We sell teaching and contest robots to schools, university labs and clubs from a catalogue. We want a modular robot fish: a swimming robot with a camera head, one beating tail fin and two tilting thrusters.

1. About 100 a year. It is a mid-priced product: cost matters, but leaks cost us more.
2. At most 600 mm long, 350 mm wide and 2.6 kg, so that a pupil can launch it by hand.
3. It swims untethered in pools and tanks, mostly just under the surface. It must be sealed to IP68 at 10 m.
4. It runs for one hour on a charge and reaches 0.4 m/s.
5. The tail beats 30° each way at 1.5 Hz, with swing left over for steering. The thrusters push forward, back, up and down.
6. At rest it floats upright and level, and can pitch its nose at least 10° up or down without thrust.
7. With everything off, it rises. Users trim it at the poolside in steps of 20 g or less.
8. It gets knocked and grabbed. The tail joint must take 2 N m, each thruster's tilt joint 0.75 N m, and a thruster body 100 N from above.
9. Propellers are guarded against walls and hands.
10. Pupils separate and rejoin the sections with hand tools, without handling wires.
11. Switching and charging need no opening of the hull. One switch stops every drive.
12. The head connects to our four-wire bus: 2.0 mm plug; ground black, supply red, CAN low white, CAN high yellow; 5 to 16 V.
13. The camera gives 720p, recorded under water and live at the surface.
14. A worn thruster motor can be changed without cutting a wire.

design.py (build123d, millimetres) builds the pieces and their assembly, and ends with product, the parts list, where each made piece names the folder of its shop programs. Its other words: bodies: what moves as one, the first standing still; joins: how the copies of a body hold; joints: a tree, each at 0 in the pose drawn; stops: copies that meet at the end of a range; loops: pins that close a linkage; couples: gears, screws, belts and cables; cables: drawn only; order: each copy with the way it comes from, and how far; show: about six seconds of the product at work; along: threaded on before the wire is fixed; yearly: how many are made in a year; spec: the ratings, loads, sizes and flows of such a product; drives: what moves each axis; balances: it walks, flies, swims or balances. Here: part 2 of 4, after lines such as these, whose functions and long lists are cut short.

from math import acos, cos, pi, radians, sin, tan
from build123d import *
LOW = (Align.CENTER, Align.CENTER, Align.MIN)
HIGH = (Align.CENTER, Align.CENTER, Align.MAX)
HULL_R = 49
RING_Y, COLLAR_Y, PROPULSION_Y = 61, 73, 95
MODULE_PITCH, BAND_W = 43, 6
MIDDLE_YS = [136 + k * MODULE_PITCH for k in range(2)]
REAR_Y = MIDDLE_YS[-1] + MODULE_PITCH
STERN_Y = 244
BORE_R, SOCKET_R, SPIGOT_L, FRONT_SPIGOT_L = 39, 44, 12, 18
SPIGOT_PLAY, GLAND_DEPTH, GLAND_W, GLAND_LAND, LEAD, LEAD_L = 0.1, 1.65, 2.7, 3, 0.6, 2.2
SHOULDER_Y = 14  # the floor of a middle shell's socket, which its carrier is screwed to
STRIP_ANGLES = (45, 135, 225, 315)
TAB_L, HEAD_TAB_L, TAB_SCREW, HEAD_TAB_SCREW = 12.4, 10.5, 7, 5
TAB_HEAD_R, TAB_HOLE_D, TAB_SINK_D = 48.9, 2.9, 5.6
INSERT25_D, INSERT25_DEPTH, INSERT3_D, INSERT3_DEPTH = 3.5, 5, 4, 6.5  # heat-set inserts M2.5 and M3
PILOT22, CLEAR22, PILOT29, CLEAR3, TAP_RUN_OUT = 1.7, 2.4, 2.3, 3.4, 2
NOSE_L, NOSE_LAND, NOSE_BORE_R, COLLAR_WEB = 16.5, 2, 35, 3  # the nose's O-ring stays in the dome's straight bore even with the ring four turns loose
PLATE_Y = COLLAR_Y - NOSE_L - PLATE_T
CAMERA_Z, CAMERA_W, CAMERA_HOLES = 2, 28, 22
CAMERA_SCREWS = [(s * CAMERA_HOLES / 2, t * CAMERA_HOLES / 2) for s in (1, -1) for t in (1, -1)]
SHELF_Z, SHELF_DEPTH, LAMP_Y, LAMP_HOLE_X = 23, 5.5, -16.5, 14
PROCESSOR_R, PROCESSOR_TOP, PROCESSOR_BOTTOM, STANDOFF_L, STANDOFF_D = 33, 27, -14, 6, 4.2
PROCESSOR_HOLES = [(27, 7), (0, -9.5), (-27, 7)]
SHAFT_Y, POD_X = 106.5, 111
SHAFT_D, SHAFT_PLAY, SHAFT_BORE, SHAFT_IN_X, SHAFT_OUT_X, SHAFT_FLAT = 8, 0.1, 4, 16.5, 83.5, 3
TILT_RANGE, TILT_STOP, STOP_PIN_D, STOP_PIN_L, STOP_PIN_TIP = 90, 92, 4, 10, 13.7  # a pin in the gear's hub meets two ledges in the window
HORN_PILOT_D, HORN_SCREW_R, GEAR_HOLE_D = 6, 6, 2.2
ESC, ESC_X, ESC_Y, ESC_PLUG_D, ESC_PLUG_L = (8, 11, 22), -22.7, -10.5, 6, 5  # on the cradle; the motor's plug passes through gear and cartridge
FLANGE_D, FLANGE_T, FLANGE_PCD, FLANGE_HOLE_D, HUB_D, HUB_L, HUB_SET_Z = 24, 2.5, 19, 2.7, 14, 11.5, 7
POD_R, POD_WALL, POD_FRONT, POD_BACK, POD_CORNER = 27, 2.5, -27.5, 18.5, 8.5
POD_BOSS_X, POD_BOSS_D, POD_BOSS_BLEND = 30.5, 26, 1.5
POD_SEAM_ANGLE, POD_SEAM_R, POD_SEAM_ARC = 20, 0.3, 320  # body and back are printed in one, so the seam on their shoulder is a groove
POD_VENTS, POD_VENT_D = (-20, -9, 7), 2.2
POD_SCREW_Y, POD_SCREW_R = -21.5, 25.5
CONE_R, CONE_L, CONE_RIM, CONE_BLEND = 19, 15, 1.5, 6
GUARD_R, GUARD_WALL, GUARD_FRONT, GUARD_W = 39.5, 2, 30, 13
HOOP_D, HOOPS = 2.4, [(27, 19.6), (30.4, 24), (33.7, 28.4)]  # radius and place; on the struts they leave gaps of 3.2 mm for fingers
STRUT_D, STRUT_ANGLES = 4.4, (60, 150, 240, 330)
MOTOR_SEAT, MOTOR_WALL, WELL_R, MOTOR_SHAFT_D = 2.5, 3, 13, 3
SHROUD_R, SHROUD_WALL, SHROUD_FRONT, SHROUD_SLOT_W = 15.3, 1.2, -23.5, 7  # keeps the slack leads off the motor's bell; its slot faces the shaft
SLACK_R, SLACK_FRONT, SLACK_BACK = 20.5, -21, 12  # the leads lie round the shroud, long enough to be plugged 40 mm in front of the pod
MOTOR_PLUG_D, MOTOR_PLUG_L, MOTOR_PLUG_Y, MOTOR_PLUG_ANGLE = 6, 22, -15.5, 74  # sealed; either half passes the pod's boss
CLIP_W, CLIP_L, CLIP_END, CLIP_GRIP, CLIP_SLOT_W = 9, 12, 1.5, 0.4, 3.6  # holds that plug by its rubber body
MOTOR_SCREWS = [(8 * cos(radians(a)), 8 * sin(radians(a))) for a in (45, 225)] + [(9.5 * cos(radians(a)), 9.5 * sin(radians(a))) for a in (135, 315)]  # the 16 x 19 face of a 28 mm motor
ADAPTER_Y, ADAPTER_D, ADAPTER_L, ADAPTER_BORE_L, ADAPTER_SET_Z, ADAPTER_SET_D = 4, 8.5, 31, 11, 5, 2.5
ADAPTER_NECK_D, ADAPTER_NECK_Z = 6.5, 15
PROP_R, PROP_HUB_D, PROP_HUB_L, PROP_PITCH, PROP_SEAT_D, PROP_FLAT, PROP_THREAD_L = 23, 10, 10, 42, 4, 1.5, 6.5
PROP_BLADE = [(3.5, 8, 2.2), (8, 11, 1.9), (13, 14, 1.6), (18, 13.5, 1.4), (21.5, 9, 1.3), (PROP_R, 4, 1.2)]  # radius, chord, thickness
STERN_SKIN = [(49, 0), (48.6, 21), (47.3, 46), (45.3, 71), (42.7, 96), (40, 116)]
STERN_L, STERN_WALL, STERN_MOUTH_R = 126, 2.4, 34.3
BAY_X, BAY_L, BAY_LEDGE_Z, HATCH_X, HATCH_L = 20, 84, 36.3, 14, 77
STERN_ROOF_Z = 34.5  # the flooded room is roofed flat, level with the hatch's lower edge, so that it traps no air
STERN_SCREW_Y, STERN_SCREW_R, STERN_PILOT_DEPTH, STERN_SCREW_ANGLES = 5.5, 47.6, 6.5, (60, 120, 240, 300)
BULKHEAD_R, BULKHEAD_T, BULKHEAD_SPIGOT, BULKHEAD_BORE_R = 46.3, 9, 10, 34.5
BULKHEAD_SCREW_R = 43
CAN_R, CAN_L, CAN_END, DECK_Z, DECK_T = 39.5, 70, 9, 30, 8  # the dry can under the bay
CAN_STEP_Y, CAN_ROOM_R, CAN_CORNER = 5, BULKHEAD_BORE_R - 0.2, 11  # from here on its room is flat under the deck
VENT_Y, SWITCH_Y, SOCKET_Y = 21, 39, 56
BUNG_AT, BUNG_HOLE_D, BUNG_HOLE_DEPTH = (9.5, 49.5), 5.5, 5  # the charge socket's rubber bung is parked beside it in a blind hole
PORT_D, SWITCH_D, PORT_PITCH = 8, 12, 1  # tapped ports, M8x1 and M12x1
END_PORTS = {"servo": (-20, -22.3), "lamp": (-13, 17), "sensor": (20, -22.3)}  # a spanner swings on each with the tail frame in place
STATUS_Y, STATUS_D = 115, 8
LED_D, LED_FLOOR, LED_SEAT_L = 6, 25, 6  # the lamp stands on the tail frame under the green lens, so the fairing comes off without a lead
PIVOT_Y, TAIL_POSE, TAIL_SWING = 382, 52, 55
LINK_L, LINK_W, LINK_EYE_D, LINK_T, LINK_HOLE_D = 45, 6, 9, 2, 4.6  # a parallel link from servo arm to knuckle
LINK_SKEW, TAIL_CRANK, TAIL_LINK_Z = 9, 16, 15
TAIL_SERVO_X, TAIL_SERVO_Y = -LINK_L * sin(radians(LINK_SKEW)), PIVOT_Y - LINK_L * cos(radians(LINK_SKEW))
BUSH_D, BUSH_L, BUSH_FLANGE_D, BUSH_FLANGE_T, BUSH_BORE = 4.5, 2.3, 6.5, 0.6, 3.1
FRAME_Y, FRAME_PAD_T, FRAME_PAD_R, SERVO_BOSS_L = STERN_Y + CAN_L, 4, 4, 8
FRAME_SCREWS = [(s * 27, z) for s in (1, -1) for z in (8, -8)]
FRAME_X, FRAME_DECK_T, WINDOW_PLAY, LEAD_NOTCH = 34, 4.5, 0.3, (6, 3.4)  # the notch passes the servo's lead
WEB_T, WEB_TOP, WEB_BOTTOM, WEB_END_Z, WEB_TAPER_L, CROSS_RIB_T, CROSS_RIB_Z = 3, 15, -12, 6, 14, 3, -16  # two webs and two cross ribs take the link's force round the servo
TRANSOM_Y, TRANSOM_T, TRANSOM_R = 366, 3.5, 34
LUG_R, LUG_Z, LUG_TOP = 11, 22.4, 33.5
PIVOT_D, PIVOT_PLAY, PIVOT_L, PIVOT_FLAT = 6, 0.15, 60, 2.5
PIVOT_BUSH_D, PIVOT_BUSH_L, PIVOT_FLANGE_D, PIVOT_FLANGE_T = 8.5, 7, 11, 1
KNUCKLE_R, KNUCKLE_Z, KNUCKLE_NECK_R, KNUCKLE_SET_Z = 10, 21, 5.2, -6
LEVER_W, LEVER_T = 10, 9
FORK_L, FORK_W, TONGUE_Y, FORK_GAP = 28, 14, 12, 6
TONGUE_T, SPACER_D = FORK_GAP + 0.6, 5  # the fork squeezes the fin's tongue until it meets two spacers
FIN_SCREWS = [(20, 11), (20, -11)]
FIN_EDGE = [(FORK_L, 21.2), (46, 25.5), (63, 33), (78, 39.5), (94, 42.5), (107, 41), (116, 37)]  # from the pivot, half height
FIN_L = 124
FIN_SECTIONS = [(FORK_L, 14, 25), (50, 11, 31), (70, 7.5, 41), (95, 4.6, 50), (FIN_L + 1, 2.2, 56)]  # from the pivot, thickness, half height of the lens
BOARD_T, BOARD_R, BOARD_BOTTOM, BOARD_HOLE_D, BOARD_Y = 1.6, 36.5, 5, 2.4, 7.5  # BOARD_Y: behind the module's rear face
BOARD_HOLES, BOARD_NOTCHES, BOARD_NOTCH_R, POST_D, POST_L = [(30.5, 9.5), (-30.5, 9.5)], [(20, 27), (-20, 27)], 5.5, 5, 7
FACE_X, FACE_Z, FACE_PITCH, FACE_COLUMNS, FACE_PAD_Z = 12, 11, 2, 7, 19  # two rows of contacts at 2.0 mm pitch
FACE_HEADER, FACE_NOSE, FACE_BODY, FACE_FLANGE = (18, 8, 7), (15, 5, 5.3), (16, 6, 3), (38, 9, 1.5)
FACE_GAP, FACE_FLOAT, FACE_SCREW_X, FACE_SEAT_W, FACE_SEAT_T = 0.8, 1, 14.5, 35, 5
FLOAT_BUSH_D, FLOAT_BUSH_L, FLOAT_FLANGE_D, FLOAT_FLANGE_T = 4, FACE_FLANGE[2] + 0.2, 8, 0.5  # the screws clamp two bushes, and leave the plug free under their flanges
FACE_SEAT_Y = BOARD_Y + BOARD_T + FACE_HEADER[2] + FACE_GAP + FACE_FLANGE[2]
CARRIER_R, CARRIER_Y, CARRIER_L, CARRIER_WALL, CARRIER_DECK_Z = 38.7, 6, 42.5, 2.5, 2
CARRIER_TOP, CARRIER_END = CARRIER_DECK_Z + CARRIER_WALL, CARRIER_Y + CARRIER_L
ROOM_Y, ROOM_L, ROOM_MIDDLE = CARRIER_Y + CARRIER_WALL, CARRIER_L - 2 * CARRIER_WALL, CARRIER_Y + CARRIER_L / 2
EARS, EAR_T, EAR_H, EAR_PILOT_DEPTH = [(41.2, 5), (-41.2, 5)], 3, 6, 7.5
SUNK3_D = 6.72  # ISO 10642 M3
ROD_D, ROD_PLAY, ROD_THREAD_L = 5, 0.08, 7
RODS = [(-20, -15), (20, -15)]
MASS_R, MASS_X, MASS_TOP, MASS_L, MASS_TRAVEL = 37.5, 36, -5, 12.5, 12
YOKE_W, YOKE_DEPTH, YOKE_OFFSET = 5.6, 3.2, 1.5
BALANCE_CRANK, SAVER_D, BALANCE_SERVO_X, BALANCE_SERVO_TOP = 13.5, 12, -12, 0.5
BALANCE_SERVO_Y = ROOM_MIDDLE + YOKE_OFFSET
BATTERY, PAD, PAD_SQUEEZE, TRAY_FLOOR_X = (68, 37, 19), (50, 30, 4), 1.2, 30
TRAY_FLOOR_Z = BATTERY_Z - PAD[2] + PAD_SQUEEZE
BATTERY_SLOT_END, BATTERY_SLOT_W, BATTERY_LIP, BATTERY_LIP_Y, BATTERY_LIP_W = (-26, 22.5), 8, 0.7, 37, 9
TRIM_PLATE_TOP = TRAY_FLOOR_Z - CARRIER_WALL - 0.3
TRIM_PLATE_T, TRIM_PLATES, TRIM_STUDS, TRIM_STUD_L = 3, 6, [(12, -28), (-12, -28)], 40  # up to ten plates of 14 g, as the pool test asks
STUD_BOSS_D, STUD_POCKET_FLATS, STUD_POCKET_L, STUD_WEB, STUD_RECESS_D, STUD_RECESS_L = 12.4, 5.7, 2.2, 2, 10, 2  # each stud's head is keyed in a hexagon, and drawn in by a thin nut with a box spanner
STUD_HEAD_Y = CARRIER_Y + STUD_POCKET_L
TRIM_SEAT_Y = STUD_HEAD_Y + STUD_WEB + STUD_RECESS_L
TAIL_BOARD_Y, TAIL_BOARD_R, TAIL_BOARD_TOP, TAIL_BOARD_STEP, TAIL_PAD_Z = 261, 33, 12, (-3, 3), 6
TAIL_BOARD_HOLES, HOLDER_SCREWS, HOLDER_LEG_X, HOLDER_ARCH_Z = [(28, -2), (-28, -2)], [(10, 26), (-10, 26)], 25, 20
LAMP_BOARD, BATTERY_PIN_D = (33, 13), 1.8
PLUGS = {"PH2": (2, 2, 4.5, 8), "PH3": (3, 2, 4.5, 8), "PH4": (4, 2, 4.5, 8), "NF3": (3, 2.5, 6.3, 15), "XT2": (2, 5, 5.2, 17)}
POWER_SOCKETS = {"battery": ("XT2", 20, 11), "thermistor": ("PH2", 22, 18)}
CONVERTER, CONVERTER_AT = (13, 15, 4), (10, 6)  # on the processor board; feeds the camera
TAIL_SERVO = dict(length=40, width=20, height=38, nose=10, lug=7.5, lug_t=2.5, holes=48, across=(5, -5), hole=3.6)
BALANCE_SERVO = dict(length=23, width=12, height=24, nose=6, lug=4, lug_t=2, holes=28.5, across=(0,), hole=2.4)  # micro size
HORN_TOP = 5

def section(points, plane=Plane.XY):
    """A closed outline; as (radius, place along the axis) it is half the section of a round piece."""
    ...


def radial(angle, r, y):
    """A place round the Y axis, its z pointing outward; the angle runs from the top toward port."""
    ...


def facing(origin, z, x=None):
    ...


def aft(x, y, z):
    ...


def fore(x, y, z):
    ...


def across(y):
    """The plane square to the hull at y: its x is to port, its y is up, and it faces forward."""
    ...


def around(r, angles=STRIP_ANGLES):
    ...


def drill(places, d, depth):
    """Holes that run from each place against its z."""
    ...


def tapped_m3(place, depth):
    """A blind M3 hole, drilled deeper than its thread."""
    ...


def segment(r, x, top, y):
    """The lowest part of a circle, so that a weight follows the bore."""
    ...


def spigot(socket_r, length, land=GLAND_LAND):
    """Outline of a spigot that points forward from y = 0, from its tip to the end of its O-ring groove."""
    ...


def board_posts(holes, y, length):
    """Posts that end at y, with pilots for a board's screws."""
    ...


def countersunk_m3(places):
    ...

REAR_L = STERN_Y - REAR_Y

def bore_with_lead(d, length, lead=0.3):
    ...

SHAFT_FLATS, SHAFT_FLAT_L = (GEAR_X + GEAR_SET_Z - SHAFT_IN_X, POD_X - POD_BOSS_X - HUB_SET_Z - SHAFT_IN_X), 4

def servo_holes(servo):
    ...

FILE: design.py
# ================================================================ pods
def make_pod_body():
    """Flooded motor housing with its guard; the boss for the hub is on -X."""
    front, inner, shroud = POD_FRONT + CONE_RIM, POD_R - POD_WALL, SHROUD_R + SHROUD_WALL
    with BuildPart() as pod:
        with BuildSketch() as wall:
            Polygon((POD_R, front), (POD_R, POD_BACK), (WELL_R, POD_BACK), (WELL_R, MOTOR_SEAT + MOTOR_WALL), (0, MOTOR_SEAT + MOTOR_WALL), (0, front), align=None)
            fillet([v for v in wall.vertices() if v.X == POD_R and v.Y == POD_BACK], POD_CORNER)
        revolve(axis=Axis.Y)
        with Locations(radial(270, POD_BOSS_X, 0)):
            Cylinder(POD_BOSS_D / 2, 9, align=HIGH)
        fillet(pod.edges(Select.NEW), POD_BOSS_BLEND)
        with BuildSketch(Plane.XY.rotated((0, -POD_SEAM_ARC / 2, 0))):
            with Locations(Pos(POD_R - POD_CORNER, POD_BACK - POD_CORNER) * Rot(0, 0, POD_SEAM_ANGLE) * Pos(POD_CORNER, 0)):
                Circle(POD_SEAM_R)
        revolve(axis=Axis.Y, revolution_arc=POD_SEAM_ARC, mode=Mode.SUBTRACT)
        with BuildSketch() as room:
            Polygon((inner + 0.5, front), (inner, front + 0.5), (inner, POD_BACK - POD_WALL), (shroud, POD_BACK - POD_WALL), (shroud, SHROUD_FRONT),
                    (SHROUD_R + 0.5, SHROUD_FRONT), (SHROUD_R, SHROUD_FRONT + 0.5), (SHROUD_R, MOTOR_SEAT), (0, MOTOR_SEAT), (0, front), align=None)
            fillet([v for v in room.vertices() if v.X == inner and v.Y > 0], POD_CORNER - POD_WALL)
        revolve(axis=Axis.Y, mode=Mode.SUBTRACT)
        with BuildSketch(Plane.YZ.offset(-SLACK_R)):  # passes the pigtail's plug and the motor's lead
            SlotCenterPoint((SHROUD_FRONT, 0), (0, 0), SHROUD_SLOT_W)
        extrude(amount=SLACK_R - WELL_R - 1, mode=Mode.SUBTRACT)
        mouth = radial(MOTOR_PLUG_ANGLE, SLACK_R, MOTOR_PLUG_Y + MOTOR_PLUG_L - CLIP_L) * fore(0, 0, 0)
        with Locations(mouth):  # the clip; the pigtail slips in through its side
            Box(CLIP_W, inner - shroud + 1.6, CLIP_L + CLIP_END, align=HIGH)
            Cylinder((MOTOR_PLUG_D - CLIP_GRIP) / 2, CLIP_L, align=HIGH, mode=Mode.SUBTRACT)
            Cone((MOTOR_PLUG_D - CLIP_GRIP) / 2, MOTOR_PLUG_D / 2 + 0.3, 0.8, align=HIGH, mode=Mode.SUBTRACT)
        with BuildSketch(Plane(mouth)):
            SlotCenterPoint((-CLIP_W / 4, 0), (0, 0), CLIP_SLOT_W)
        extrude(amount=-CLIP_L - CLIP_END, mode=Mode.SUBTRACT)
        with BuildSketch() as guard:
            with Locations((GUARD_R - GUARD_WALL / 2, GUARD_FRONT + GUARD_W / 2)):
                RectangleRounded(GUARD_WALL, GUARD_W, 0.7)
            with Locations(*HOOPS):
                Circle(HOOP_D / 2)
        revolve(axis=Axis.Y)
        for angle in STRUT_ANGLES:
            root, tip = radial(angle, POD_R - 3.6, POD_BACK - 3.6).position, radial(angle, GUARD_R - STRUT_D / 2 - 0.4, GUARD_FRONT + 2.5).position
            with Locations(Plane(root, z_dir=tip - root)):
                Cylinder(STRUT_D / 2, (tip - root).length, align=LOW)
            with Locations(tip):
                Sphere(STRUT_D / 2 + 0.2)
        boss = radial(270, POD_BOSS_X, 0)
        drill([boss], SHAFT_D + 0.2, SHAFT_OUT_X - POD_X + POD_BOSS_X)
        drill([boss], MOTOR_PLUG_D + 0.4, 10)
        drill([boss * Pos(x, y) for x, y in around(FLANGE_PCD / 2)], INSERT25_D, INSERT25_DEPTH)
        drill([radial(a, POD_R, y) for a in (0, 180) for y in POD_VENTS], POD_VENT_D, POD_WALL + 1)
        drill([radial(a, POD_R, POD_SCREW_Y) for a in STRIP_ANGLES], 4.5, POD_R - POD_SCREW_R)
        drill([radial(a, POD_R, POD_SCREW_Y) for a in STRIP_ANGLES], CLEAR22, POD_WALL + 1)
        drill([aft(0, MOTOR_SEAT + MOTOR_WALL, 0)], ADAPTER_D + 1, MOTOR_WALL)
        drill([aft(x, MOTOR_SEAT + MOTOR_WALL, z) for x, z in MOTOR_SCREWS], CLEAR3, MOTOR_WALL)
    return pod.part


def make_pod_cone():
    """The pod's front; y = 0 is its flat face."""
    fit, lug_y = POD_R - POD_WALL - 0.25, POD_SCREW_Y - POD_FRONT
    with BuildPart() as cone:
        with BuildSketch() as wall:
            with BuildLine():
                Polyline((2, -CONE_L + 0.8), (CONE_R, 0), (POD_R - 0.5, 0), (POD_R, 0.5), (POD_R, CONE_RIM), (fit, CONE_RIM), (fit, 4), (fit - 2, 4), (fit - 2, 2),
                         (CONE_R - 0.8, 2), (0, -CONE_L + 2), (0, -CONE_L))
                TangentArc((0, -CONE_L), (2, -CONE_L + 0.8), tangent=(1, 0))
            make_face()
            fillet([v for v in wall.vertices() if abs(v.X - CONE_R) < 0.1], CONE_BLEND)
        revolve(axis=Axis.Y)
        with BuildSketch(across(CONE_RIM)):
            with PolarLocations(fit - 2.5, 4, 45):
                Rectangle(7, 6)
            Circle(fit, mode=Mode.INTERSECT)
        extrude(amount=CONE_RIM - lug_y - 3)
        drill([radial(a, POD_R, lug_y) for a in STRIP_ANGLES], PILOT22, 10)
    return cone.part


ADAPTER_SEAT_END = ADAPTER_L + PROP_HUB_L - 1
ADAPTER_END = ADAPTER_SEAT_END + PROP_THREAD_L
ADAPTER_OUTSIDE = [(ADAPTER_D / 2, 0), (ADAPTER_D / 2, ADAPTER_NECK_Z - 2), (ADAPTER_NECK_D / 2, ADAPTER_NECK_Z), (ADAPTER_NECK_D / 2, ADAPTER_L),
                   (PROP_SEAT_D / 2 - 0.03, ADAPTER_L), (PROP_SEAT_D / 2 - 0.03, ADAPTER_SEAT_END - 0.5), (1.5, ADAPTER_SEAT_END), (1.5, ADAPTER_END - 0.4), (1.1, ADAPTER_END)]


def make_propeller_shaft():
    with BuildPart() as shaft:
        revolve(section([(0, 0), *ADAPTER_OUTSIDE, (0, ADAPTER_END)], Plane.XZ), Axis.Z)
        drill([facing((0, 0, 0), (0, 0, -1))], MOTOR_SHAFT_D, ADAPTER_BORE_L)
        drill([facing((ADAPTER_D / 2, 0, ADAPTER_SET_Z), (1, 0, 0))], ADAPTER_SET_D, ADAPTER_D / 2)
        with Locations((PROP_FLAT + 1, 0, ADAPTER_L)):
            Box(2, PROP_SEAT_D, PROP_HUB_L, align=LOW, mode=Mode.SUBTRACT)
    return shaft.part


def make_port_propeller():
    """Two blades of constant pitch on a hub with a drive flat."""
    with BuildPart() as propeller:
        for way in (1, -1):
            for r, chord, thick in PROP_BLADE:
                chord_way = Vector(0, way * 2 * pi * r, PROP_PITCH).normalized()
                with BuildSketch(Plane((way * r, 0, PROP_HUB_L / 2), x_dir=chord_way, z_dir=(way, 0, 0))):
                    Ellipse(chord / 2, thick / 2)
            loft()
        Cylinder(PROP_HUB_D / 2, PROP_HUB_L, align=LOW)
        with BuildSketch():
            Circle(PROP_SEAT_D / 2 + 0.1)
            with Locations((PROP_FLAT + 1.15, 0)):
                Rectangle(2, PROP_SEAT_D, mode=Mode.SUBTRACT)
        extrude(amount=PROP_HUB_L, mode=Mode.SUBTRACT)
    return propeller.part


def make_starboard_propeller():
    """The other hand, so that the torques cancel."""
    with BuildPart() as propeller:
        add(mirror(make_port_propeller(), Plane.XZ, mode=Mode.PRIVATE))
    return propeller.part


# ================================================================ stern
def stern_skin(wall=0):
    """Half the section of the stern's outer body, or of the room inside it."""
    points = [(r - wall, y) for r, y in STERN_SKIN]
    end = (STERN_MOUTH_R + 1 - wall, STERN_L - wall)
    with BuildSketch() as skin:
        with BuildLine():
            side = Spline(*points, tangents=((0, 1), (-0.16, 1)))
            TangentArc(points[-1], end, tangent=side % 1)
            Polyline(end, (0, end[1]), (0, 0), points[0])
        make_face()
    return skin.sketch


def make_stern_fairing():
    """Flooded; a stepped bay on top gives the hand a way to switch, socket and vent."""
    with BuildPart() as room:
        revolve(stern_skin(STERN_WALL), Axis.Y)
        with Locations((0, BULKHEAD_T + 0.5 + STERN_L / 2, STERN_ROOF_Z)):
            Box(2 * HULL_R, STERN_L, 20, align=LOW, mode=Mode.SUBTRACT)
    with BuildPart() as fairing:
        revolve(stern_skin(), Axis.Y)
        add(room.part, mode=Mode.SUBTRACT)
        drill([aft(0, STERN_L, 0)], 2 * STERN_MOUTH_R, 8)
        with BuildSketch(Plane.XY.offset(BAY_LEDGE_Z)):
            RectangleRounded(2 * BAY_X, 2 * BAY_L, 2)
        extrude(amount=20, mode=Mode.SUBTRACT)
        with BuildSketch(Plane.XY.offset(BAY_LEDGE_Z)):
            RectangleRounded(2 * HATCH_X, 2 * HATCH_L, 2)
        extrude(amount=STERN_ROOF_Z - BAY_LEDGE_Z, mode=Mode.SUBTRACT)
        screws = [radial(a, HULL_R, STERN_SCREW_Y) for a in STERN_SCREW_ANGLES]
        drill(screws, 4.5, HULL_R - STERN_SCREW_R)
        drill(screws, CLEAR22, 4)
        drill([radial(0, HULL_R, STATUS_Y)], STATUS_D, HULL_R - STERN_ROOF_Z)
        drill([radial(180, HULL_R, y) for y in (20, 80)], 5, 9)  # drains
    return fairing.part


CAN_OUTSIDE = spigot(BORE_R, BULKHEAD_SPIGOT) + [(BORE_R - SPIGOT_PLAY, 0), (BULKHEAD_R, 0), (BULKHEAD_R, BULKHEAD_T - LEAD), (BULKHEAD_R - LEAD, BULKHEAD_T), (CAN_R, BULKHEAD_T)]
CAN_PORTS = [(Pos(0, VENT_Y, DECK_Z), PORT_D), (Pos(0, SWITCH_Y, DECK_Z), SWITCH_D), (Pos(0, SOCKET_Y, DECK_Z), PORT_D),
             *[(aft(x, CAN_L, z), PORT_D) for x, z in END_PORTS.values()]]  # place and thread


def can_room(y):
    """The section of the can's room: round, and flat under the deck."""
    with BuildSketch(across(y)) as room:
        Circle(CAN_ROOM_R)
        with Locations((0, DECK_Z - DECK_T + CAN_R)):
            Rectangle(2 * CAN_R, 2 * CAN_R, mode=Mode.SUBTRACT)
        fillet([v for v in room.vertices() if v.Y > 1], CAN_CORNER)
    return room.sketch


CAN_MOUTH = [(BULKHEAD_BORE_R + LEAD, -BULKHEAD_SPIGOT), (BULKHEAD_BORE_R, LEAD - BULKHEAD_SPIGOT), (BULKHEAD_BORE_R, CAN_STEP_Y)]
CAN_BACK = [(CAN_R, CAN_L - 2), (CAN_R - 2, CAN_L)]


def make_rear_bulkhead():
    """Closes the hull, and runs on under the bay as a dry can; its fittings screw into tapped ports from outside and seal on machined faces."""
    with BuildPart() as bulkhead:
        revolve(section([*CAN_OUTSIDE, *CAN_BACK, (0, CAN_L), (0, CAN_STEP_Y), *CAN_MOUTH[::-1]]), Axis.Y)
        with Locations((0, BULKHEAD_T + CAN_L / 2, DECK_Z)):
            Box(2 * CAN_R, CAN_L, 20, align=LOW, mode=Mode.SUBTRACT)
        extrude(can_room(CAN_L - CAN_END), CAN_L - CAN_END - CAN_STEP_Y, mode=Mode.SUBTRACT)
        drill([aft(x, BULKHEAD_T, z) for x, z in around(BULKHEAD_SCREW_R)], CLEAR3, BULKHEAD_T)
        drill([fore(x, CAN_STEP_Y, z) for x, z in HOLDER_SCREWS], PILOT29, EAR_PILOT_DEPTH)
        drill([aft(x, CAN_L, z) for x, z in FRAME_SCREWS], INSERT3_D, INSERT3_DEPTH)
        drill([radial(a, BULKHEAD_R, STERN_SCREW_Y) for a in STERN_SCREW_ANGLES], PILOT22, STERN_PILOT_DEPTH)
        for place, thread in CAN_PORTS:
            drill([place], thread, CAN_END + 0.5)
        drill([Pos(*BUNG_AT, DECK_Z)], BUNG_HOLE_D, BUNG_HOLE_DEPTH)
    return bulkhead.part


TAIL_SERVO_TOP = TAIL_LINK_Z - HORN_TOP
TAIL_SERVO_SEAT = TAIL_SERVO_TOP - TAIL_SERVO["lug"] - TAIL_SERVO["lug_t"]


def make_tail_frame():
    """Servo deck, transom and the two lugs of the tail's pivot; y = 0 is the can's end wall."""
    transom, pivot, servo_y = TRANSOM_Y - FRAME_Y, PIVOT_Y - FRAME_Y, TAIL_SERVO_Y - FRAME_Y
    body_x = TAIL_SERVO_X - TAIL_SERVO["nose"] + TAIL_SERVO["length"] / 2
    seats = [Pos(TAIL_SERVO_X - x, servo_y + y, TAIL_SERVO_SEAT) for x, y in servo_holes(TAIL_SERVO)]
    window = (TAIL_SERVO["length"] + 2 * WINDOW_PLAY, TAIL_SERVO["width"] + 2 * WINDOW_PLAY)
    with BuildPart() as lugs:
        with BuildSketch(Plane.XY.offset(LUG_Z)):
            with Locations((0, pivot)):
                Circle(LUG_R)
            with Locations((0, (transom + pivot) / 2)):
                Rectangle(2 * LUG_R, pivot - transom)
        extrude(amount=LUG_TOP - LUG_Z)
        fillet([e for e in lugs.edges().group_by(Axis.Z)[-1] if e.center().Y > transom + 1], 7)
        mirror(about=Plane.XY)
    with BuildPart() as frame:
        with BuildSketch(Plane.XY.offset(TAIL_SERVO_SEAT)):
            with Locations((0, transom / 2)):
                Rectangle(2 * FRAME_X - WEB_T, transom)
        extrude(amount=-FRAME_DECK_T)
        with Locations(*seats):
            Cylinder(3.3, SERVO_BOSS_L, align=HIGH)
        with BuildSketch(across(FRAME_PAD_T)) as pads:  # rounded toward the glands
            x, z = FRAME_SCREWS[0]
            Rectangle(2 * (FRAME_X - 1), 2 * (z + FRAME_PAD_R))
            Rectangle(2 * (x - FRAME_PAD_R), 2 * CAN_R, mode=Mode.SUBTRACT)
            fillet([v for v in pads.vertices() if abs(v.X) < x], FRAME_PAD_R)
        extrude(amount=FRAME_PAD_T)
        web = [(0, WEB_BOTTOM), (0, WEB_TOP), (transom - WEB_TAPER_L, WEB_TOP), (transom, WEB_END_Z), (transom, -WEB_END_Z), (transom - WEB_TAPER_L, WEB_BOTTOM)]
        for side in (1, -1):
            extrude(section(web, Plane.YZ.offset(side * (FRAME_X - WEB_T / 2 - 0.3))), WEB_T / 2, both=True)
            with BuildSketch(across(servo_y + side * (window[1] + CROSS_RIB_T) / 2)):
                Polygon((FRAME_X - 1, -1), (FRAME_X - 1, WEB_BOTTOM), (12, CROSS_RIB_Z), (-12, CROSS_RIB_Z), (1 - FRAME_X, WEB_BOTTOM), (1 - FRAME_X, -1), align=None)
            extrude(amount=CROSS_RIB_T / 2, both=True)
        keel = servo_y + window[1] / 2 + 1
        extrude(section([(transom, 0), (transom, -28), (keel, CROSS_RIB_Z), (keel, 0)], Plane.YZ), 1.5, both=True)
        with BuildSketch(Plane.XY.offset(TAIL_SERVO_SEAT)):
            with Locations((body_x, servo_y)):
                RectangleRounded(*window, 1.5)
            with Locations((body_x - window[0] / 2, servo_y)):
                SlotOverall(2 * LEAD_NOTCH[0], LEAD_NOTCH[1])
        extrude(amount=-TAIL_SERVO["height"], mode=Mode.SUBTRACT)
        with BuildSketch(across(transom)):
            Circle(TRANSOM_R)
            with Locations(*FRAME_SCREWS):  # a driver's way, and drains
                Circle(3.3, mode=Mode.SUBTRACT)
            with Locations((11, TAIL_LINK_Z - 2)):
                RectangleRounded(24, 16, 2, mode=Mode.SUBTRACT)
        extrude(amount=-TRANSOM_T)
        extrude(section([(transom, 0), (transom, LED_FLOOR), (transom - 12, LED_FLOOR), (transom - 16, 0)], Plane.YZ.offset(-4.5)), 2, both=True)  # takes the link's pull
        with Locations((-0.5, transom - 6, LED_FLOOR + LED_SEAT_L)):
            Box(12, 12, LED_SEAT_L + 2, align=HIGH)
        lamp = Pos(0, STERN_Y + STATUS_Y - FRAME_Y, LED_FLOOR + LED_SEAT_L)
        drill([lamp], LED_D + 0.3, LED_SEAT_L)
        with Locations(lamp * Pos(0, -LED_D / 2, 0)):
            Box(3.6, LED_D, LED_SEAT_L, align=HIGH, mode=Mode.SUBTRACT)
        add(lugs.part)
        drill([aft(x, FRAME_PAD_T, z) for x, z in FRAME_SCREWS], CLEAR3, FRAME_PAD_T)
        drill([aft(x, transom, z) for x, z in FRAME_SCREWS], 6.6, transom - FRAME_PAD_T)
        drill(seats, PILOT29, SERVO_BOSS_L)
        drill([Pos(0, pivot, LUG_TOP - 2)], PIVOT_BUSH_D, 2 * LUG_TOP)
    return frame.part


# ================================================================ tail; y = 0 is the pivot
LEVER_PIN = (TAIL_CRANK * cos(radians(LINK_SKEW)), -TAIL_CRANK * sin(radians(LINK_SKEW)))


def make_knuckle():
    """Barrel on the pivot, with the lever for the link and the fork that clamps the fin."""
    with BuildPart() as knuckle:
        with BuildSketch(Plane.XY.offset(-KNUCKLE_Z)):
            Circle(KNUCKLE_R)
            Polygon((KNUCKLE_R - 0.5, 3), (FORK_W / 2, FORK_L), (-FORK_W / 2, FORK_L), (-KNUCKLE_R + 0.5, 3), align=None)
            with Locations((0, TONGUE_Y + FORK_L / 2)):
                Rectangle(FORK_GAP, FORK_L, mode=Mode.SUBTRACT)
        extrude(amount=2 * KNUCKLE_Z)
        with BuildSketch(Plane.XY.offset(TAIL_LINK_Z)):  # room for the link
            with Locations((KNUCKLE_R - 6, -3)):
                Rectangle(2 * KNUCKLE_R, 20)
            Circle(KNUCKLE_NECK_R, mode=Mode.SUBTRACT)
        extrude(amount=KNUCKLE_Z - TAIL_LINK_Z, mode=Mode.SUBTRACT)
        with BuildSketch(Plane.XY.offset(TAIL_LINK_Z)):
            SlotCenterPoint((LEVER_PIN[0] / 2, LEVER_PIN[1] / 2), LEVER_PIN, LEVER_W)
        extrude(amount=-LEVER_T)
        bore = Pos(0, 0, KNUCKLE_Z)
        drill([bore], PIVOT_D, 2 * KNUCKLE_Z)
        drill([Pos(*LEVER_PIN, TAIL_LINK_Z)], INSERT3_D, LEVER_T)
        side = facing((KNUCKLE_R, 0, KNUCKLE_SET_Z), (1, 0, 0))
        drill([side], INSERT3_D, 5.5)
        drill([side], CLEAR3, KNUCKLE_R)
        for y, z in FIN_SCREWS:
            drill([facing((KNUCKLE_R, y, z), (1, 0, 0))], CLEAR3, 2 * KNUCKLE_R)
            drill([facing((KNUCKLE_R, y, z), (1, 0, 0))], 6.2, KNUCKLE_R - 6)
            with BuildSketch(Plane.YZ.offset(-5.5)):
                with Locations((y, z)):
                    RegularPolygon(2.9, 6, major_radius=False)
            extrude(amount=-5, mode=Mode.SUBTRACT)
    return knuckle.part


def make_fin():
    """Soft, thinning toward its trailing edge."""
    with BuildPart() as fin:
        for y, thick, half in FIN_SECTIONS:
            with BuildSketch(across(y)):
                Ellipse(thick / 2, half)
        loft()
        with BuildSketch(Plane.YZ):
            with BuildLine():
                Spline(*FIN_EDGE)
                Spline(*[(y, -z) for y, z in FIN_EDGE])
                ThreePointArc(FIN_EDGE[-1], (FIN_L, 0), (FIN_EDGE[-1][0], -FIN_EDGE[-1][1]))
                Polyline(FIN_EDGE[0], (0, FIN_EDGE[0][1]), (0, -FIN_EDGE[0][1]), (FORK_L, -FIN_EDGE[0][1]))
            make_face()
        extrude(amount=FORK_W, both=True, mode=Mode.INTERSECT)
        with Locations((0, (TONGUE_Y + FORK_L + 1.3) / 2, 0)):
            Box(TONGUE_T, FORK_L - TONGUE_Y + 0.7, 2 * KNUCKLE_Z)
        drill([facing((TONGUE_T, y, z), (1, 0, 0)) for y, z in FIN_SCREWS], SPACER_D, 2 * TONGUE_T)
    return fin.part


PIVOT_FLAT_Z = PIVOT_L / 2 + KNUCKLE_SET_Z
PIVOT_OUTSIDE = [((PIVOT_D - PIVOT_PLAY) / 2 - e, z) for e, z in ((0.5, 0), (0, 0.5), (0, PIVOT_L - 0.5), (0.5, PIVOT_L))]


def make_tail_pivot():
    with BuildPart() as pin:
        revolve(section([(0, 0), *PIVOT_OUTSIDE, (0, PIVOT_L)], Plane.XZ), Axis.Z)
        with Locations((PIVOT_FLAT + 1, 0, PIVOT_FLAT_Z)):
            Box(2, PIVOT_D, SHAFT_FLAT_L, mode=Mode.SUBTRACT)
    return pin.part


PIVOT_BUSH_END = PIVOT_FLANGE_T + PIVOT_BUSH_L
PIVOT_BUSH_OUTSIDE = [(PIVOT_FLANGE_D / 2, 0), (PIVOT_FLANGE_D / 2, PIVOT_FLANGE_T), (PIVOT_BUSH_D / 2 + 0.04, PIVOT_FLANGE_T),
                      (PIVOT_BUSH_D / 2 + 0.04, PIVOT_BUSH_END - 0.4), (PIVOT_BUSH_D / 2 - 0.36, PIVOT_BUSH_END)]


def make_pivot_bush():
    with BuildPart() as bush:
        revolve(section([(0, 0), *PIVOT_BUSH_OUTSIDE, (0, PIVOT_BUSH_END)], Plane.XZ), Axis.Z)
        bore_with_lead(PIVOT_D, PIVOT_BUSH_END)
    return bush.part


def make_link():
    """From the tail servo's arm to the knuckle."""
    with BuildPart() as link:
        with BuildSketch() as outline:
            with Locations((LINK_L / 2, 0)):
                Rectangle(LINK_L, LINK_W)
            with Locations((0, 0), (LINK_L, 0)):
                Circle(LINK_EYE_D / 2)
                Circle(LINK_HOLE_D / 2, mode=Mode.SUBTRACT)
        extrude(amount=LINK_T)
    return link.part


BUSH_END = BUSH_FLANGE_T + BUSH_L
BUSH_OUTSIDE = [(BUSH_FLANGE_D / 2, 0), (BUSH_FLANGE_D / 2, BUSH_FLANGE_T), (BUSH_D / 2, BUSH_FLANGE_T), (BUSH_D / 2, BUSH_END - 0.2), (BUSH_D / 2 - 0.2, BUSH_END)]


def make_link_bush():
    """Screwed tight, it is the pin that the link turns on."""
    with BuildPart() as bush:
        revolve(section([(BUSH_BORE / 2, 0), *BUSH_OUTSIDE, (BUSH_BORE / 2, BUSH_END)], Plane.XZ), Axis.Z)
    return bush.part


# ================================================================ inside the modules; y = 0 is the module's shoulder
def plug_seat(open_to):
    """The block that the face plug floats on; its slot, open up (1) or down (-1), lets the plug's lead in."""
    with BuildPart() as seat:
        with Locations((FACE_X, FACE_SEAT_Y + FACE_SEAT_T / 2, FACE_Z)):
            Box(FACE_SEAT_W, FACE_SEAT_T, 2 * (FACE_Z - CARRIER_TOP))
        chamfer(seat.edges().filter_by(Axis.Y).group_by(Axis.Z)[-1], 1)
        with Locations((FACE_X, FACE_SEAT_Y + FACE_SEAT_T / 2, FACE_Z + open_to * 2)):
            Box(FACE_BODY[0] + 2 * FACE_FLOAT, FACE_SEAT_T, FACE_BODY[1] + 2 * FACE_FLOAT + 4, mode=Mode.SUBTRACT)
        drill([fore(FACE_X + s * FACE_SCREW_X, FACE_SEAT_Y, FACE_Z) for s in (1, -1)], PILOT22, FACE_SEAT_T)
    return seat.part


FLOAT_BUSH_END = FLOAT_FLANGE_T + FLOAT_BUSH_L
FLOAT_BUSH_OUTSIDE = [(FLOAT_FLANGE_D / 2, 0), (FLOAT_FLANGE_D / 2, FLOAT_FLANGE_T), (FLOAT_BUSH_D / 2, FLOAT_FLANGE_T), (FLOAT_BUSH_D / 2, FLOAT_BUSH_END)]


def make_float_bush():
    """Screwed tight on the plug's seat; z = 0 is under the screw's head."""
    with BuildPart() as bush:
        revolve(section([(CLEAR22 / 2, 0), *FLOAT_BUSH_OUTSIDE, (CLEAR22 / 2, FLOAT_BUSH_END)], Plane.XZ), Axis.Z)
    return bush.part


def carrier():
    """Two walls and a deck that slide into a middle shell: two ears for its shoulder, the face plug's seat, and posts for the board."""
    with BuildPart() as frame:
        extrude(segment(CARRIER_R, CARRIER_R + 1, CARRIER_TOP, CARRIER_END), CARRIER_L)
        with Locations((0, ROOM_MIDDLE, CARRIER_DECK_Z)):
            Box(3 * CARRIER_R, ROOM_L, 2 * CARRIER_R, align=HIGH, mode=Mode.SUBTRACT)
        with BuildSketch(across(SHOULDER_Y + EAR_T)):
            with Locations(*EARS):
                Rectangle(2 * EAR_H, EAR_H)
                Circle(CLEAR22 / 2, mode=Mode.SUBTRACT)
            Circle(SOCKET_R - 0.3, mode=Mode.INTERSECT)
        extrude(amount=EAR_T)
        with Locations(*[(x, MODULE_PITCH + BOARD_Y - POST_L / 2 - 1, CARRIER_TOP) for x, z in BOARD_HOLES]):
            Box(POST_D - 1, POST_L - 2, BOARD_HOLES[0][1] - CARRIER_TOP, align=LOW)
        board_posts(BOARD_HOLES, MODULE_PITCH + BOARD_Y, POST_L)
        add(plug_seat(1))
    return frame.part


BALANCE_LUGS = [(BALANCE_SERVO_X + x, BALANCE_SERVO_Y) for x, _ in servo_holes(BALANCE_SERVO)]


def make_balance_frame():
    """The servo hangs through its deck; the rods tie its walls together."""
    with BuildPart() as frame:
        add(carrier())
        with Locations(*[(x, y, CARRIER_TOP) for x, y in BALANCE_LUGS]):
            Cylinder(2.4, 5, align=HIGH)
        with Locations((BALANCE_SERVO_X + BALANCE_SERVO["nose"] - BALANCE_SERVO["length"] / 2, BALANCE_SERVO_Y, CARRIER_TOP)):
            Box(BALANCE_SERVO["length"] + 2 * WINDOW_PLAY, BALANCE_SERVO["width"] + 2 * WINDOW_PLAY, 6, align=HIGH, mode=Mode.SUBTRACT)
        drill([Pos(x, y, CARRIER_TOP) for x, y in BALANCE_LUGS], PILOT22, 5)
        countersunk_m3([end for x, z in RODS for end in (fore(x, CARRIER_Y, z), aft(x, CARRIER_END, z))])
    return frame.part


ROD_OUTSIDE = [((ROD_D - ROD_PLAY) / 2 - e, z) for e, z in ((0.3, 0), (0, 0.3), (0, ROOM_L - 0.3), (0.3, ROOM_L))]


def make_guide_rod():
    with BuildPart() as rod:
        revolve(section([(0, 0), *ROD_OUTSIDE, (0, ROOM_L)], Plane.XZ), Axis.Z)
        tapped_m3(Pos(0, 0, ROOM_L), ROD_THREAD_L)
        tapped_m3(facing((0, 0, 0), (0, 0, -1)), ROD_THREAD_L)
    return rod.part


MASS_HOLES = (ROD_D, ROD_D + 0.5)  # the hole under the crank pin guides, the other only keeps it from turning
YOKE_XS = (BALANCE_SERVO_X - BALANCE_CRANK - 0.5, BALANCE_SERVO_X - 4)


def make_balance_mass():
    with BuildPart() as mass:
        extrude(segment(MASS_R, MASS_X, MASS_TOP, MASS_L), MASS_L)
        for (x, z), d in zip(RODS, MASS_HOLES):
            drill([aft(x, MASS_L, z)], d, MASS_L)
            with Locations(aft(x, MASS_L, z), fore(x, 0, z)):
                Cone(d / 2, d / 2 + 0.4, 0.4, align=HIGH, mode=Mode.SUBTRACT)
        with BuildSketch(Plane.XY.offset(MASS_TOP)):
            with Locations((sum(YOKE_XS) / 2, MASS_L / 2 + YOKE_OFFSET)):
                SlotCenterToCenter(YOKE_XS[1] - YOKE_XS[0], YOKE_W)
        extrude(amount=-YOKE_DEPTH, mode=Mode.SUBTRACT)
    return mass.part

def make_battery_tray():
    """The pack slides in from starboard to a stop, and its pad lifts it behind a lip; the trim plates hang under it on two fixed studs, and come off aft."""
    with BuildPart() as tray:
        add(carrier())
        with Locations((0, ROOM_MIDDLE, TRAY_FLOOR_Z)):
            Box(2 * TRAY_FLOOR_X, ROOM_L, CARRIER_WALL, align=HIGH)
        with Locations((0, CARRIER_END, TRAY_FLOOR_Z - CARRIER_WALL)):  # a nut driver's way to the plates
            Box(2 * CARRIER_R, 4 * CARRIER_WALL, CARRIER_R, align=HIGH, mode=Mode.SUBTRACT)
        with BuildSketch(Plane.XY.offset(CARRIER_DECK_Z)):  # for the pack's leads
            SlotCenterPoint((-CARRIER_R, BATTERY_SLOT_END[1]), BATTERY_SLOT_END, BATTERY_SLOT_W)
        extrude(amount=CARRIER_WALL, mode=Mode.SUBTRACT)
        end = BATTERY[0] / 2 + 0.2
        with BuildSketch(across(BATTERY_LIP_Y)):
            with Locations((end, CARRIER_DECK_Z)):
                Rectangle(CARRIER_WALL, BATTERY[2] / 2, align=(Align.MIN, Align.MAX))
            with Locations((-end, CARRIER_DECK_Z)):
                Polygon((0, 0), (-4, 0), (-1, -BATTERY_LIP), (0, -BATTERY_LIP), align=None)
        extrude(amount=BATTERY_LIP_W)
        seats = [aft(x, TRIM_SEAT_Y, z) for x, z in TRIM_STUDS]
        with Locations(*seats):
            Cylinder(STUD_BOSS_D / 2, TRIM_SEAT_Y - ROOM_Y, align=HIGH)
        drill(seats, STUD_RECESS_D, STUD_RECESS_L)
        drill(seats, CLEAR3, TRIM_SEAT_Y - CARRIER_Y)
        with BuildSketch(across(STUD_HEAD_Y)):
            with Locations(*TRIM_STUDS):
                RegularPolygon(STUD_POCKET_FLATS / 2, 6, major_radius=False)
        extrude(amount=STUD_POCKET_L, mode=Mode.SUBTRACT)
    return tray.part


def make_trim_plate():
    with BuildPart() as plate:
        with BuildSketch() as outline:
            Circle(MASS_R)
            with Locations((0, TRIM_PLATE_TOP - MASS_R)):
                Rectangle(2 * MASS_R, 2 * MASS_R, mode=Mode.INTERSECT)
            fillet([v for v in outline.vertices() if abs(v.X) > 1], 1.5)
            with Locations(*TRIM_STUDS):
                Circle(CLEAR3 / 2, mode=Mode.SUBTRACT)
        extrude(amount=TRIM_PLATE_T)
    return plate.part


HOLDER_Y, HOLDER_END = FACE_SEAT_Y + FACE_SEAT_T, REAR_L + CAN_STEP_Y


def make_board_holder():
    """An arch in the can's mouth with the tail module's face plug and board; the fittings' leads come forward under it."""
    low = TAIL_BOARD_HOLES[0][1] - POST_D
    with BuildPart() as holder:
        with BuildSketch(across(HOLDER_END)):
            Circle(BULKHEAD_BORE_R - 0.3)
            with Locations((0, low - BULKHEAD_BORE_R)):
                Rectangle(2 * CAN_R, 2 * BULKHEAD_BORE_R, mode=Mode.SUBTRACT)
            left, under = FACE_X - FACE_SEAT_W / 2, FACE_Z + FACE_BODY[1] / 2 + FACE_FLOAT
            Polygon((HOLDER_LEG_X, low - 1), (HOLDER_LEG_X, under), (left, under), (left, HOLDER_ARCH_Z), (6 - HOLDER_LEG_X, HOLDER_ARCH_Z), (-HOLDER_LEG_X, HOLDER_ARCH_Z - 6),
                    (-HOLDER_LEG_X, low - 1), align=None, mode=Mode.SUBTRACT)
            with Locations(*HOLDER_SCREWS):
                Circle(CLEAR3 / 2, mode=Mode.SUBTRACT)
        extrude(amount=HOLDER_END - HOLDER_Y)
        add(plug_seat(-1))
        board_posts(TAIL_BOARD_HOLES, TAIL_BOARD_Y - REAR_Y, TAIL_BOARD_Y - REAR_Y - HOLDER_END)
    return holder.part


def make_battery_pad():
    with BuildPart() as pad:
        with BuildSketch():
            RectangleRounded(*PAD[:2], 3)
        extrude(amount=PAD[2])
    return pad.part


# ================================================================ boards, bare
def make_module_board():
    """Upright, its parts toward the stern; two notches pass the leads."""
    with BuildPart() as board:
        with BuildSketch():
            Circle(BOARD_R)
            with Locations((0, BOARD_BOTTOM - BOARD_R)):
                Rectangle(2 * BOARD_R, 2 * BOARD_R, mode=Mode.SUBTRACT)
            with Locations(*BOARD_NOTCHES):
                Circle(BOARD_NOTCH_R, mode=Mode.SUBTRACT)
            with Locations(*BOARD_HOLES):
                Circle(BOARD_HOLE_D / 2, mode=Mode.SUBTRACT)
        extrude(amount=BOARD_T)
    return board.part


def make_power_board():
    kind, x, y = POWER_SOCKETS["battery"]
    with BuildPart() as board:
        add(make_module_board())
        drill([Pos(x + s * PLUGS[kind][1] / 2, y, BOARD_T) for s in (1, -1)], BATTERY_PIN_D, BOARD_T)
    return board.part


def make_tail_board():
    """Upright, its parts toward the bow; the leads pass over its step."""
    x, z = TAIL_BOARD_STEP
    with BuildPart() as board:
        with BuildSketch() as outline:
            Circle(TAIL_BOARD_R)
            Polygon((CAN_R, TAIL_BOARD_TOP), (CAN_R, CAN_R), (-CAN_R, CAN_R), (-CAN_R, z), (x, z), (x, TAIL_BOARD_TOP), align=None, mode=Mode.SUBTRACT)
            fillet([v for v in outline.vertices() if abs(v.X - x) < 0.1 and v.Y > 0], 2)
            with Locations(*TAIL_BOARD_HOLES):
                Circle(BOARD_HOLE_D / 2, mode=Mode.SUBTRACT)
        extrude(amount=BOARD_T)
    return board.part


def make_processor_board():
    with BuildPart() as board:
        with BuildSketch():
            Circle(PROCESSOR_R)
            with Locations((0, (PROCESSOR_TOP + PROCESSOR_BOTTOM) / 2)):
                Rectangle(3 * PROCESSOR_R, PROCESSOR_TOP - PROCESSOR_BOTTOM, mode=Mode.INTERSECT)
            with Locations(*PROCESSOR_HOLES):
                Circle(3.2 / 2, mode=Mode.SUBTRACT)
        extrude(amount=BOARD_T)
    return board.part


def make_lamp_board():
    with BuildPart() as board:
        with BuildSketch():
            RectangleRounded(*LAMP_BOARD, 1)
            with GridLocations(2 * LAMP_HOLE_X, 1, 2, 1):
                Circle(BOARD_HOLE_D / 2, mode=Mode.SUBTRACT)
        extrude(amount=BOARD_T)
    return board.part


# ================================================================ bought units
def make_servo_case(servo):
    """z = 0 is the top of the case, on the output's axis; the body lies toward -X."""
    middle = servo["nose"] - servo["length"] / 2
    with BuildPart() as case:
        with BuildSketch():
            with Locations((middle, 0)):
                RectangleRounded(servo["length"], servo["width"], 1.2)
        extrude(amount=-servo["height"])
        with BuildSketch(Plane.XY.offset(-servo["lug"])):
            with Locations((middle, 0)):
                RectangleRounded(servo["holes"] + servo["hole"] + 2.4, servo["width"] - 2.5, 1)
            with Locations(*servo_holes(servo)):
                Circle(servo["hole"] / 2, mode=Mode.SUBTRACT)
        extrude(amount=-servo["lug_t"])
        Cylinder(servo["width"] / 2 - 1.5, 1, align=LOW)
        drill([Pos(0, 0, 1)], 5.6, 6)
    return case.part


def make_servo_arm(reach, hub=9):
    """The servo's splined output with its aluminium arm, tapped M3; a servo saver has its spring in a wider hub."""
    with BuildPart() as arm:
        with BuildSketch(Plane.XY.offset(HORN_TOP)):
            Circle(hub / 2)
            SlotCenterPoint((reach / 2, 0), (reach, 0), 7)
            with Locations((reach, 0)):
                Circle(1.5, mode=Mode.SUBTRACT)
        extrude(amount=-3.5)
        with Locations((0, 0, HORN_TOP)):
            Cylinder(2.75, HORN_TOP + 4.9, align=HIGH)
    return arm.part


def make_servo_disc():
    """The servo's splined output with its round horn: a pilot and two M2 holes."""
    with BuildPart() as disc:
        pilot = HORN_PILOT_D / 2 - 0.03
        revolve(section([(0, -4.9), (2.75, -4.9), (2.75, HORN_TOP - 3.5), (8, HORN_TOP - 3.5), (8, HORN_TOP), (pilot, HORN_TOP), (pilot, HORN_TOP + 2), (0, HORN_TOP + 2)], Plane.XZ), Axis.Z)
        drill([Pos(s * HORN_SCREW_R, 0, HORN_TOP) for s in (1, -1)], 2, 3.5)
    return disc.part


def make_motor_stator():
    """2826 outrunner; z = 0 is its mounting face, with M3 holes 16 and 19 apart."""
    with BuildPart() as stator:
        revolve(section([(1.55, 0), (13, 0), (13, -5), (5, -5), (5, -7), (11, -7), (11, -22), (1.55, -22)], Plane.XZ), Axis.Z)
        drill([Pos(x, -z) for x, z in MOTOR_SCREWS], 3, 4.5)
    return stator.part


def make_motor_rotor():
    r = MOTOR_SHAFT_D / 2 - 0.01
    with BuildPart() as rotor:
        revolve(section([(0, 11.5), (r, 11.5), (r, -22.1), (4, -22.1), (4, -23), (11.4, -23), (11.4, -6), (14, -6), (14, -23.5), (11.5, -26), (0, -26)], Plane.XZ), Axis.Z)
        with Locations((2.2, 0, 3.5)):
            Box(2, 3, 8, align=LOW, mode=Mode.SUBTRACT)
    return rotor.part


def make_camera():
    """z = 0 is its back; M12 lens."""
    with BuildPart() as camera:
        with BuildSketch():
            RectangleRounded(CAMERA_W, CAMERA_W, 2)
        extrude(amount=7)
        revolve(section([(0, 7), (8, 7), (8, 13), (6, 13), (6, 18), (7.5, 18), (7.5, 23), (5.5, 23), (4, 21.5), (0, 22.3)], Plane.XZ), Axis.Z)
        drill([facing((x, y, 0), (0, 0, -1)) for x, y in CAMERA_SCREWS], 2, 6.3)
    return camera.part


def make_battery():
    """Two 18650 cells side by side, along X."""
    with BuildPart() as pack:
        with BuildSketch(Plane.YZ):
            RectangleRounded(*BATTERY[1:], 9)
        extrude(amount=BATTERY[0] / 2, both=True)
    return pack.part


def make_speed_controller():
    with BuildPart() as controller:
        with BuildSketch():
            RectangleRounded(*ESC[:2], 1)
        extrude(amount=ESC[2] / 2, both=True)
        with Locations((0, 0, -ESC[2] / 2)):
            Cylinder(ESC_PLUG_D / 2, ESC_PLUG_L, align=HIGH)
    return controller.part


def make_converter():
    with BuildPart() as converter:
        Box(*CONVERTER, align=LOW)
    return converter.part


def make_face_header():
    """Stands on z = 0; its funnel draws the floating plug in."""
    mouth = (FACE_NOSE[0] + 0.2, FACE_NOSE[1] + 0.2)
    with BuildPart() as header:
        Box(*FACE_HEADER, align=LOW)
        with BuildSketch(Plane.XY.offset(FACE_HEADER[2])):
            Rectangle(*mouth)
        extrude(amount=-FACE_NOSE[2] - 0.2, mode=Mode.SUBTRACT)
        chamfer(header.faces().sort_by(Axis.Z)[-1].inner_wires()[0].edges(), FACE_FLOAT)
    return header.part


def make_face_plug():
    """z = 0 is the back of its flange, whose two wide holes let it float on the bushes."""
    with BuildPart() as plug:
        with BuildSketch():
            SlotOverall(*FACE_FLANGE[:2])
        extrude(amount=FACE_FLANGE[2])
        Box(*FACE_BODY, align=HIGH)
        with Locations((0, 0, FACE_FLANGE[2])):
            Box(*FACE_NOSE, align=LOW)
        chamfer(plug.edges().group_by(Axis.Z)[-1], 0.5)
        drill([Pos(s * FACE_SCREW_X, 0, FACE_FLANGE[2]) for s in (1, -1)], FLOAT_BUSH_D + 2 * FACE_FLOAT, FACE_FLANGE[2])
    return plug.part


def make_fitting(profile):
    """Two spanner flats lie low on its head."""
    with BuildPart() as fitting:
        revolve(section(profile, Plane.XZ), Axis.Z)
        with Locations(*[(s * (max(r for r, _ in profile) + 0.2), 0, 2) for s in (1, -1)]):
            Box(2.4, 20, 3.5, align=LOW, mode=Mode.SUBTRACT)
    return fitting.part


def make_cable_gland():
    """Body and cap nut, each with a hexagon; the nut squeezes a rubber sleeve on the cable."""
    with BuildPart() as fitting:
        revolve(section(PENETRATOR, Plane.XZ), Axis.Z)
        for z, height in GLAND_HEXAGONS:
            with BuildSketch(Plane.XY.offset(z)):
                RegularPolygon(GLAND_FLATS / 2, 6, major_radius=False)
                Circle(CABLE_D / 2, mode=Mode.SUBTRACT)
            extrude(amount=height)
    return fitting.part


def make_round(profile):
    with BuildPart() as piece:
        revolve(section(profile, Plane.XZ), Axis.Z)
    return piece.part


def make_plug(kind):
    """A keyed header with its plug in it, standing on z = 0."""
    pins, pitch, depth, height = PLUGS[kind]
    width = (pins - 1) * pitch + 3.9
    with BuildPart() as plug:
        Box(width, depth, 0.72 * height, align=LOW)
        Box(width - 1.2, depth - 1, height, align=LOW)
        with Locations((0, depth / 2, 0.3 * height)):
            Box(pitch, 1, height, align=LOW, mode=Mode.SUBTRACT)
    return plug.part


# Fittings, as (radius, z) with z = 0 under the head; a recess there squeezes their 1.5 mm O-ring by 23 %
CABLE_D, PORT_CORD, RECESS_W, RECESS_DEPTH = 3, 1.5, 1.85, 1.15


def gland(d):
    return [(d / 2, RECESS_DEPTH), (d / 2 + RECESS_W, RECESS_DEPTH), (d / 2 + RECESS_W, 0)]


# The main switch is pushed along its axis, so working it puts no torque on its thread; its spring is four times as strong as the water at 10 m
SWITCH = [(0, -17), (4, -17), (4, -12), (6, -12), *gland(SWITCH_D), (9, 0), (9, 6), (8.3, 8.5), (6.5, 10), (0, 10.6)]
CHARGE_SOCKET = [(0, -14), (3, -14), (3, -10), (4, -10), *gland(PORT_D), (6.5, 0), (6.5, 8.4), (5.9, 9), (2.8, 9), (2.8, 1), (1, 1), (1, 7), (0, 7)]
BUNG = [(0, -4), (2.4, -4), (2.85, -3), (2.85, 0), (3.5, 0), (3.5, 5), (2.8, 6), (0, 6)]
VENT = [(0, -10), (4, -10), *gland(PORT_D), (6.5, 0), (6.5, 10), (5, 12), (0, 12.4)]
PENETRATOR = [(CABLE_D / 2, -10), (4, -10), *gland(PORT_D), (6.5, 0), (6.5, 1.8), (4.5, 1.8), (4.5, 8.8), (3.5, 9.5), (CABLE_D / 2, 9.5)]
GLAND_FLATS, GLAND_HEXAGONS = 11, [(1.8, 3), (5.5, 3.3)]  # z and height, of the body's and of the cap nut's
DEPTH_SENSOR = [(0, -10), (4, -10), *gland(PORT_D), (6.5, 0), (6.5, 6), (5.5, 7), (1.5, 7), (1.5, 4), (0, 4)]
STATUS_LENS = [(0, -3), (STATUS_D / 2 - 0.05, -3), (STATUS_D / 2 - 0.05, 0), (2.5, 0.7), (0, 1)]
STATUS_LAMP = [(0, 0), (LED_D / 2, 0), (LED_D / 2, 6.5), (2, 8), (0, 8.5)]
ANTENNA = [(0, 0), (1.5, 0), (1.5, 3), (2.5, 3), (2.5, 22), (0, 22)]
STOP_PIN = [(0, 0), (STOP_PIN_D / 2 - 0.4, 0), (STOP_PIN_D / 2, 0.4), (STOP_PIN_D / 2, STOP_PIN_L - 0.4), (STOP_PIN_D / 2 - 0.4, STOP_PIN_L), (0, STOP_PIN_L)]
MOTOR_PLUG = [(0, 0), (2.2, 0), (MOTOR_PLUG_D / 2, 1.5), (MOTOR_PLUG_D / 2, MOTOR_PLUG_L / 2 - 0.3), (MOTOR_PLUG_D / 2 - 0.3, MOTOR_PLUG_L / 2),
              (MOTOR_PLUG_D / 2, MOTOR_PLUG_L / 2 + 0.3), (MOTOR_PLUG_D / 2, MOTOR_PLUG_L - 1.5), (2.2, MOTOR_PLUG_L), (0, MOTOR_PLUG_L)]  # both halves, mated


# ================================================================ standard parts
def make_screw(kind, d, length):
    """Origin under the head (on top of a countersunk or set screw); the shank points to -Z."""
    r, tip = d / 2, 0.12 * d
    shank = [(0, -length), (r - tip, -length), (r, tip - length)]
    head_r = {2: 1.9, 2.2: 2.1, 2.5: 2.25, 2.9: 2.75, 3: 2.75}[d]
    sunk_r = (SUNK3_D if d == 3 else TAB_SINK_D) / 2
    profile = {"cap": shank + [(r, 0), (head_r, 0), (head_r, 0.9 * d), (head_r - 0.1 * d, d), (0, d)],
               "button": shank + [(r, 0), (2.85, 0), (2.85, 0.25), (2.6, 0.66), (1.9, 1.3), (1.2, 1.65), (0, 1.65)],
               "sunk": shank + [(r, r - sunk_r), (sunk_r, 0), (0, 0)],
               "set": shank + [(r, 0), (0, 0)],
               "tapping": [(0, -length), (0.1 * d, -length), (r, 0.8 * d - length), (r, 0), (head_r, 0), (head_r, 0.45 * d), (0.65 * head_r, 0.83 * d), (0, 0.83 * d)]}[kind]
    with BuildPart() as screw:
        revolve(section(profile, Plane.XZ), Axis.Z)
        with BuildSketch(Plane.XY.offset(profile[-1][1])):
            if kind == "tapping":
                Rectangle(d, 0.25 * d)
                Rectangle(0.25 * d, d)
            else:
                RegularPolygon({"cap": 0.4, "set": 0.25}.get(kind, 0.32) * d, 6, major_radius=False)
        extrude(amount=-0.4 * d, mode=Mode.SUBTRACT)
    return screw.part


def make_hexagon_bolt(length):
    """M3; origin under the head."""
    with BuildPart() as bolt:
        with BuildSketch():
            RegularPolygon(2.75, 6, major_radius=False)
        extrude(amount=2)
        Cylinder(1.5, length, align=HIGH)
        chamfer(bolt.edges().group_by(Axis.Z)[0], 0.35)
    return bolt.part


def make_nut(lock, height=2.4):
    with BuildPart() as nut:
        with BuildSketch():
            RegularPolygon(2.75, 6, major_radius=False)
        extrude(amount=height)
        if lock:
            with Locations((0, 0, height)):
                Cone(2.6, 2.2, 1.6, align=LOW)
        drill([Pos(0, 0, 4)], 3, 4)
    return nut.part


def make_tube(bore, d, low, high):
    return make_round([(bore / 2, low), (d / 2, low), (d / 2, high), (bore / 2, high)])


def make_o_ring(bore, cord):
    with BuildPart() as ring:
        Torus((bore + cord) / 2, cord / 2)
    return ring.part


# ================================================================ places in the product
def station(y):
    return Pos(0, y, HULL_R)


HULL = station(0)
SHELL_YS = [*MIDDLE_YS, REAR_Y]
TAB_SCREW_YS = [PROPULSION_Y + HEAD_TAB_SCREW] + [y + TAB_SCREW for y in SHELL_YS]
GLAND_MIDDLE = GLAND_LAND + GLAND_W / 2
SEAL_YS = [COLLAR_Y - NOSE_L + NOSE_LAND + GLAND_W / 2, PROPULSION_Y - FRONT_SPIGOT_L + GLAND_MIDDLE] + [y - SPIGOT_L + GLAND_MIDDLE for y in SHELL_YS]

PLATE = HULL * facing((0, PLATE_Y, 0), (0, 1, 0), (-1, 0, 0))
PROCESSOR = PLATE * Pos(0, 0, STANDOFF_L)
BRACKET = station(PLATE_Y)
LAMP = BRACKET * Pos(0, LAMP_Y, SHELF_Z)
MOUNT = BRACKET * fore(0, 0, CAMERA_Z)
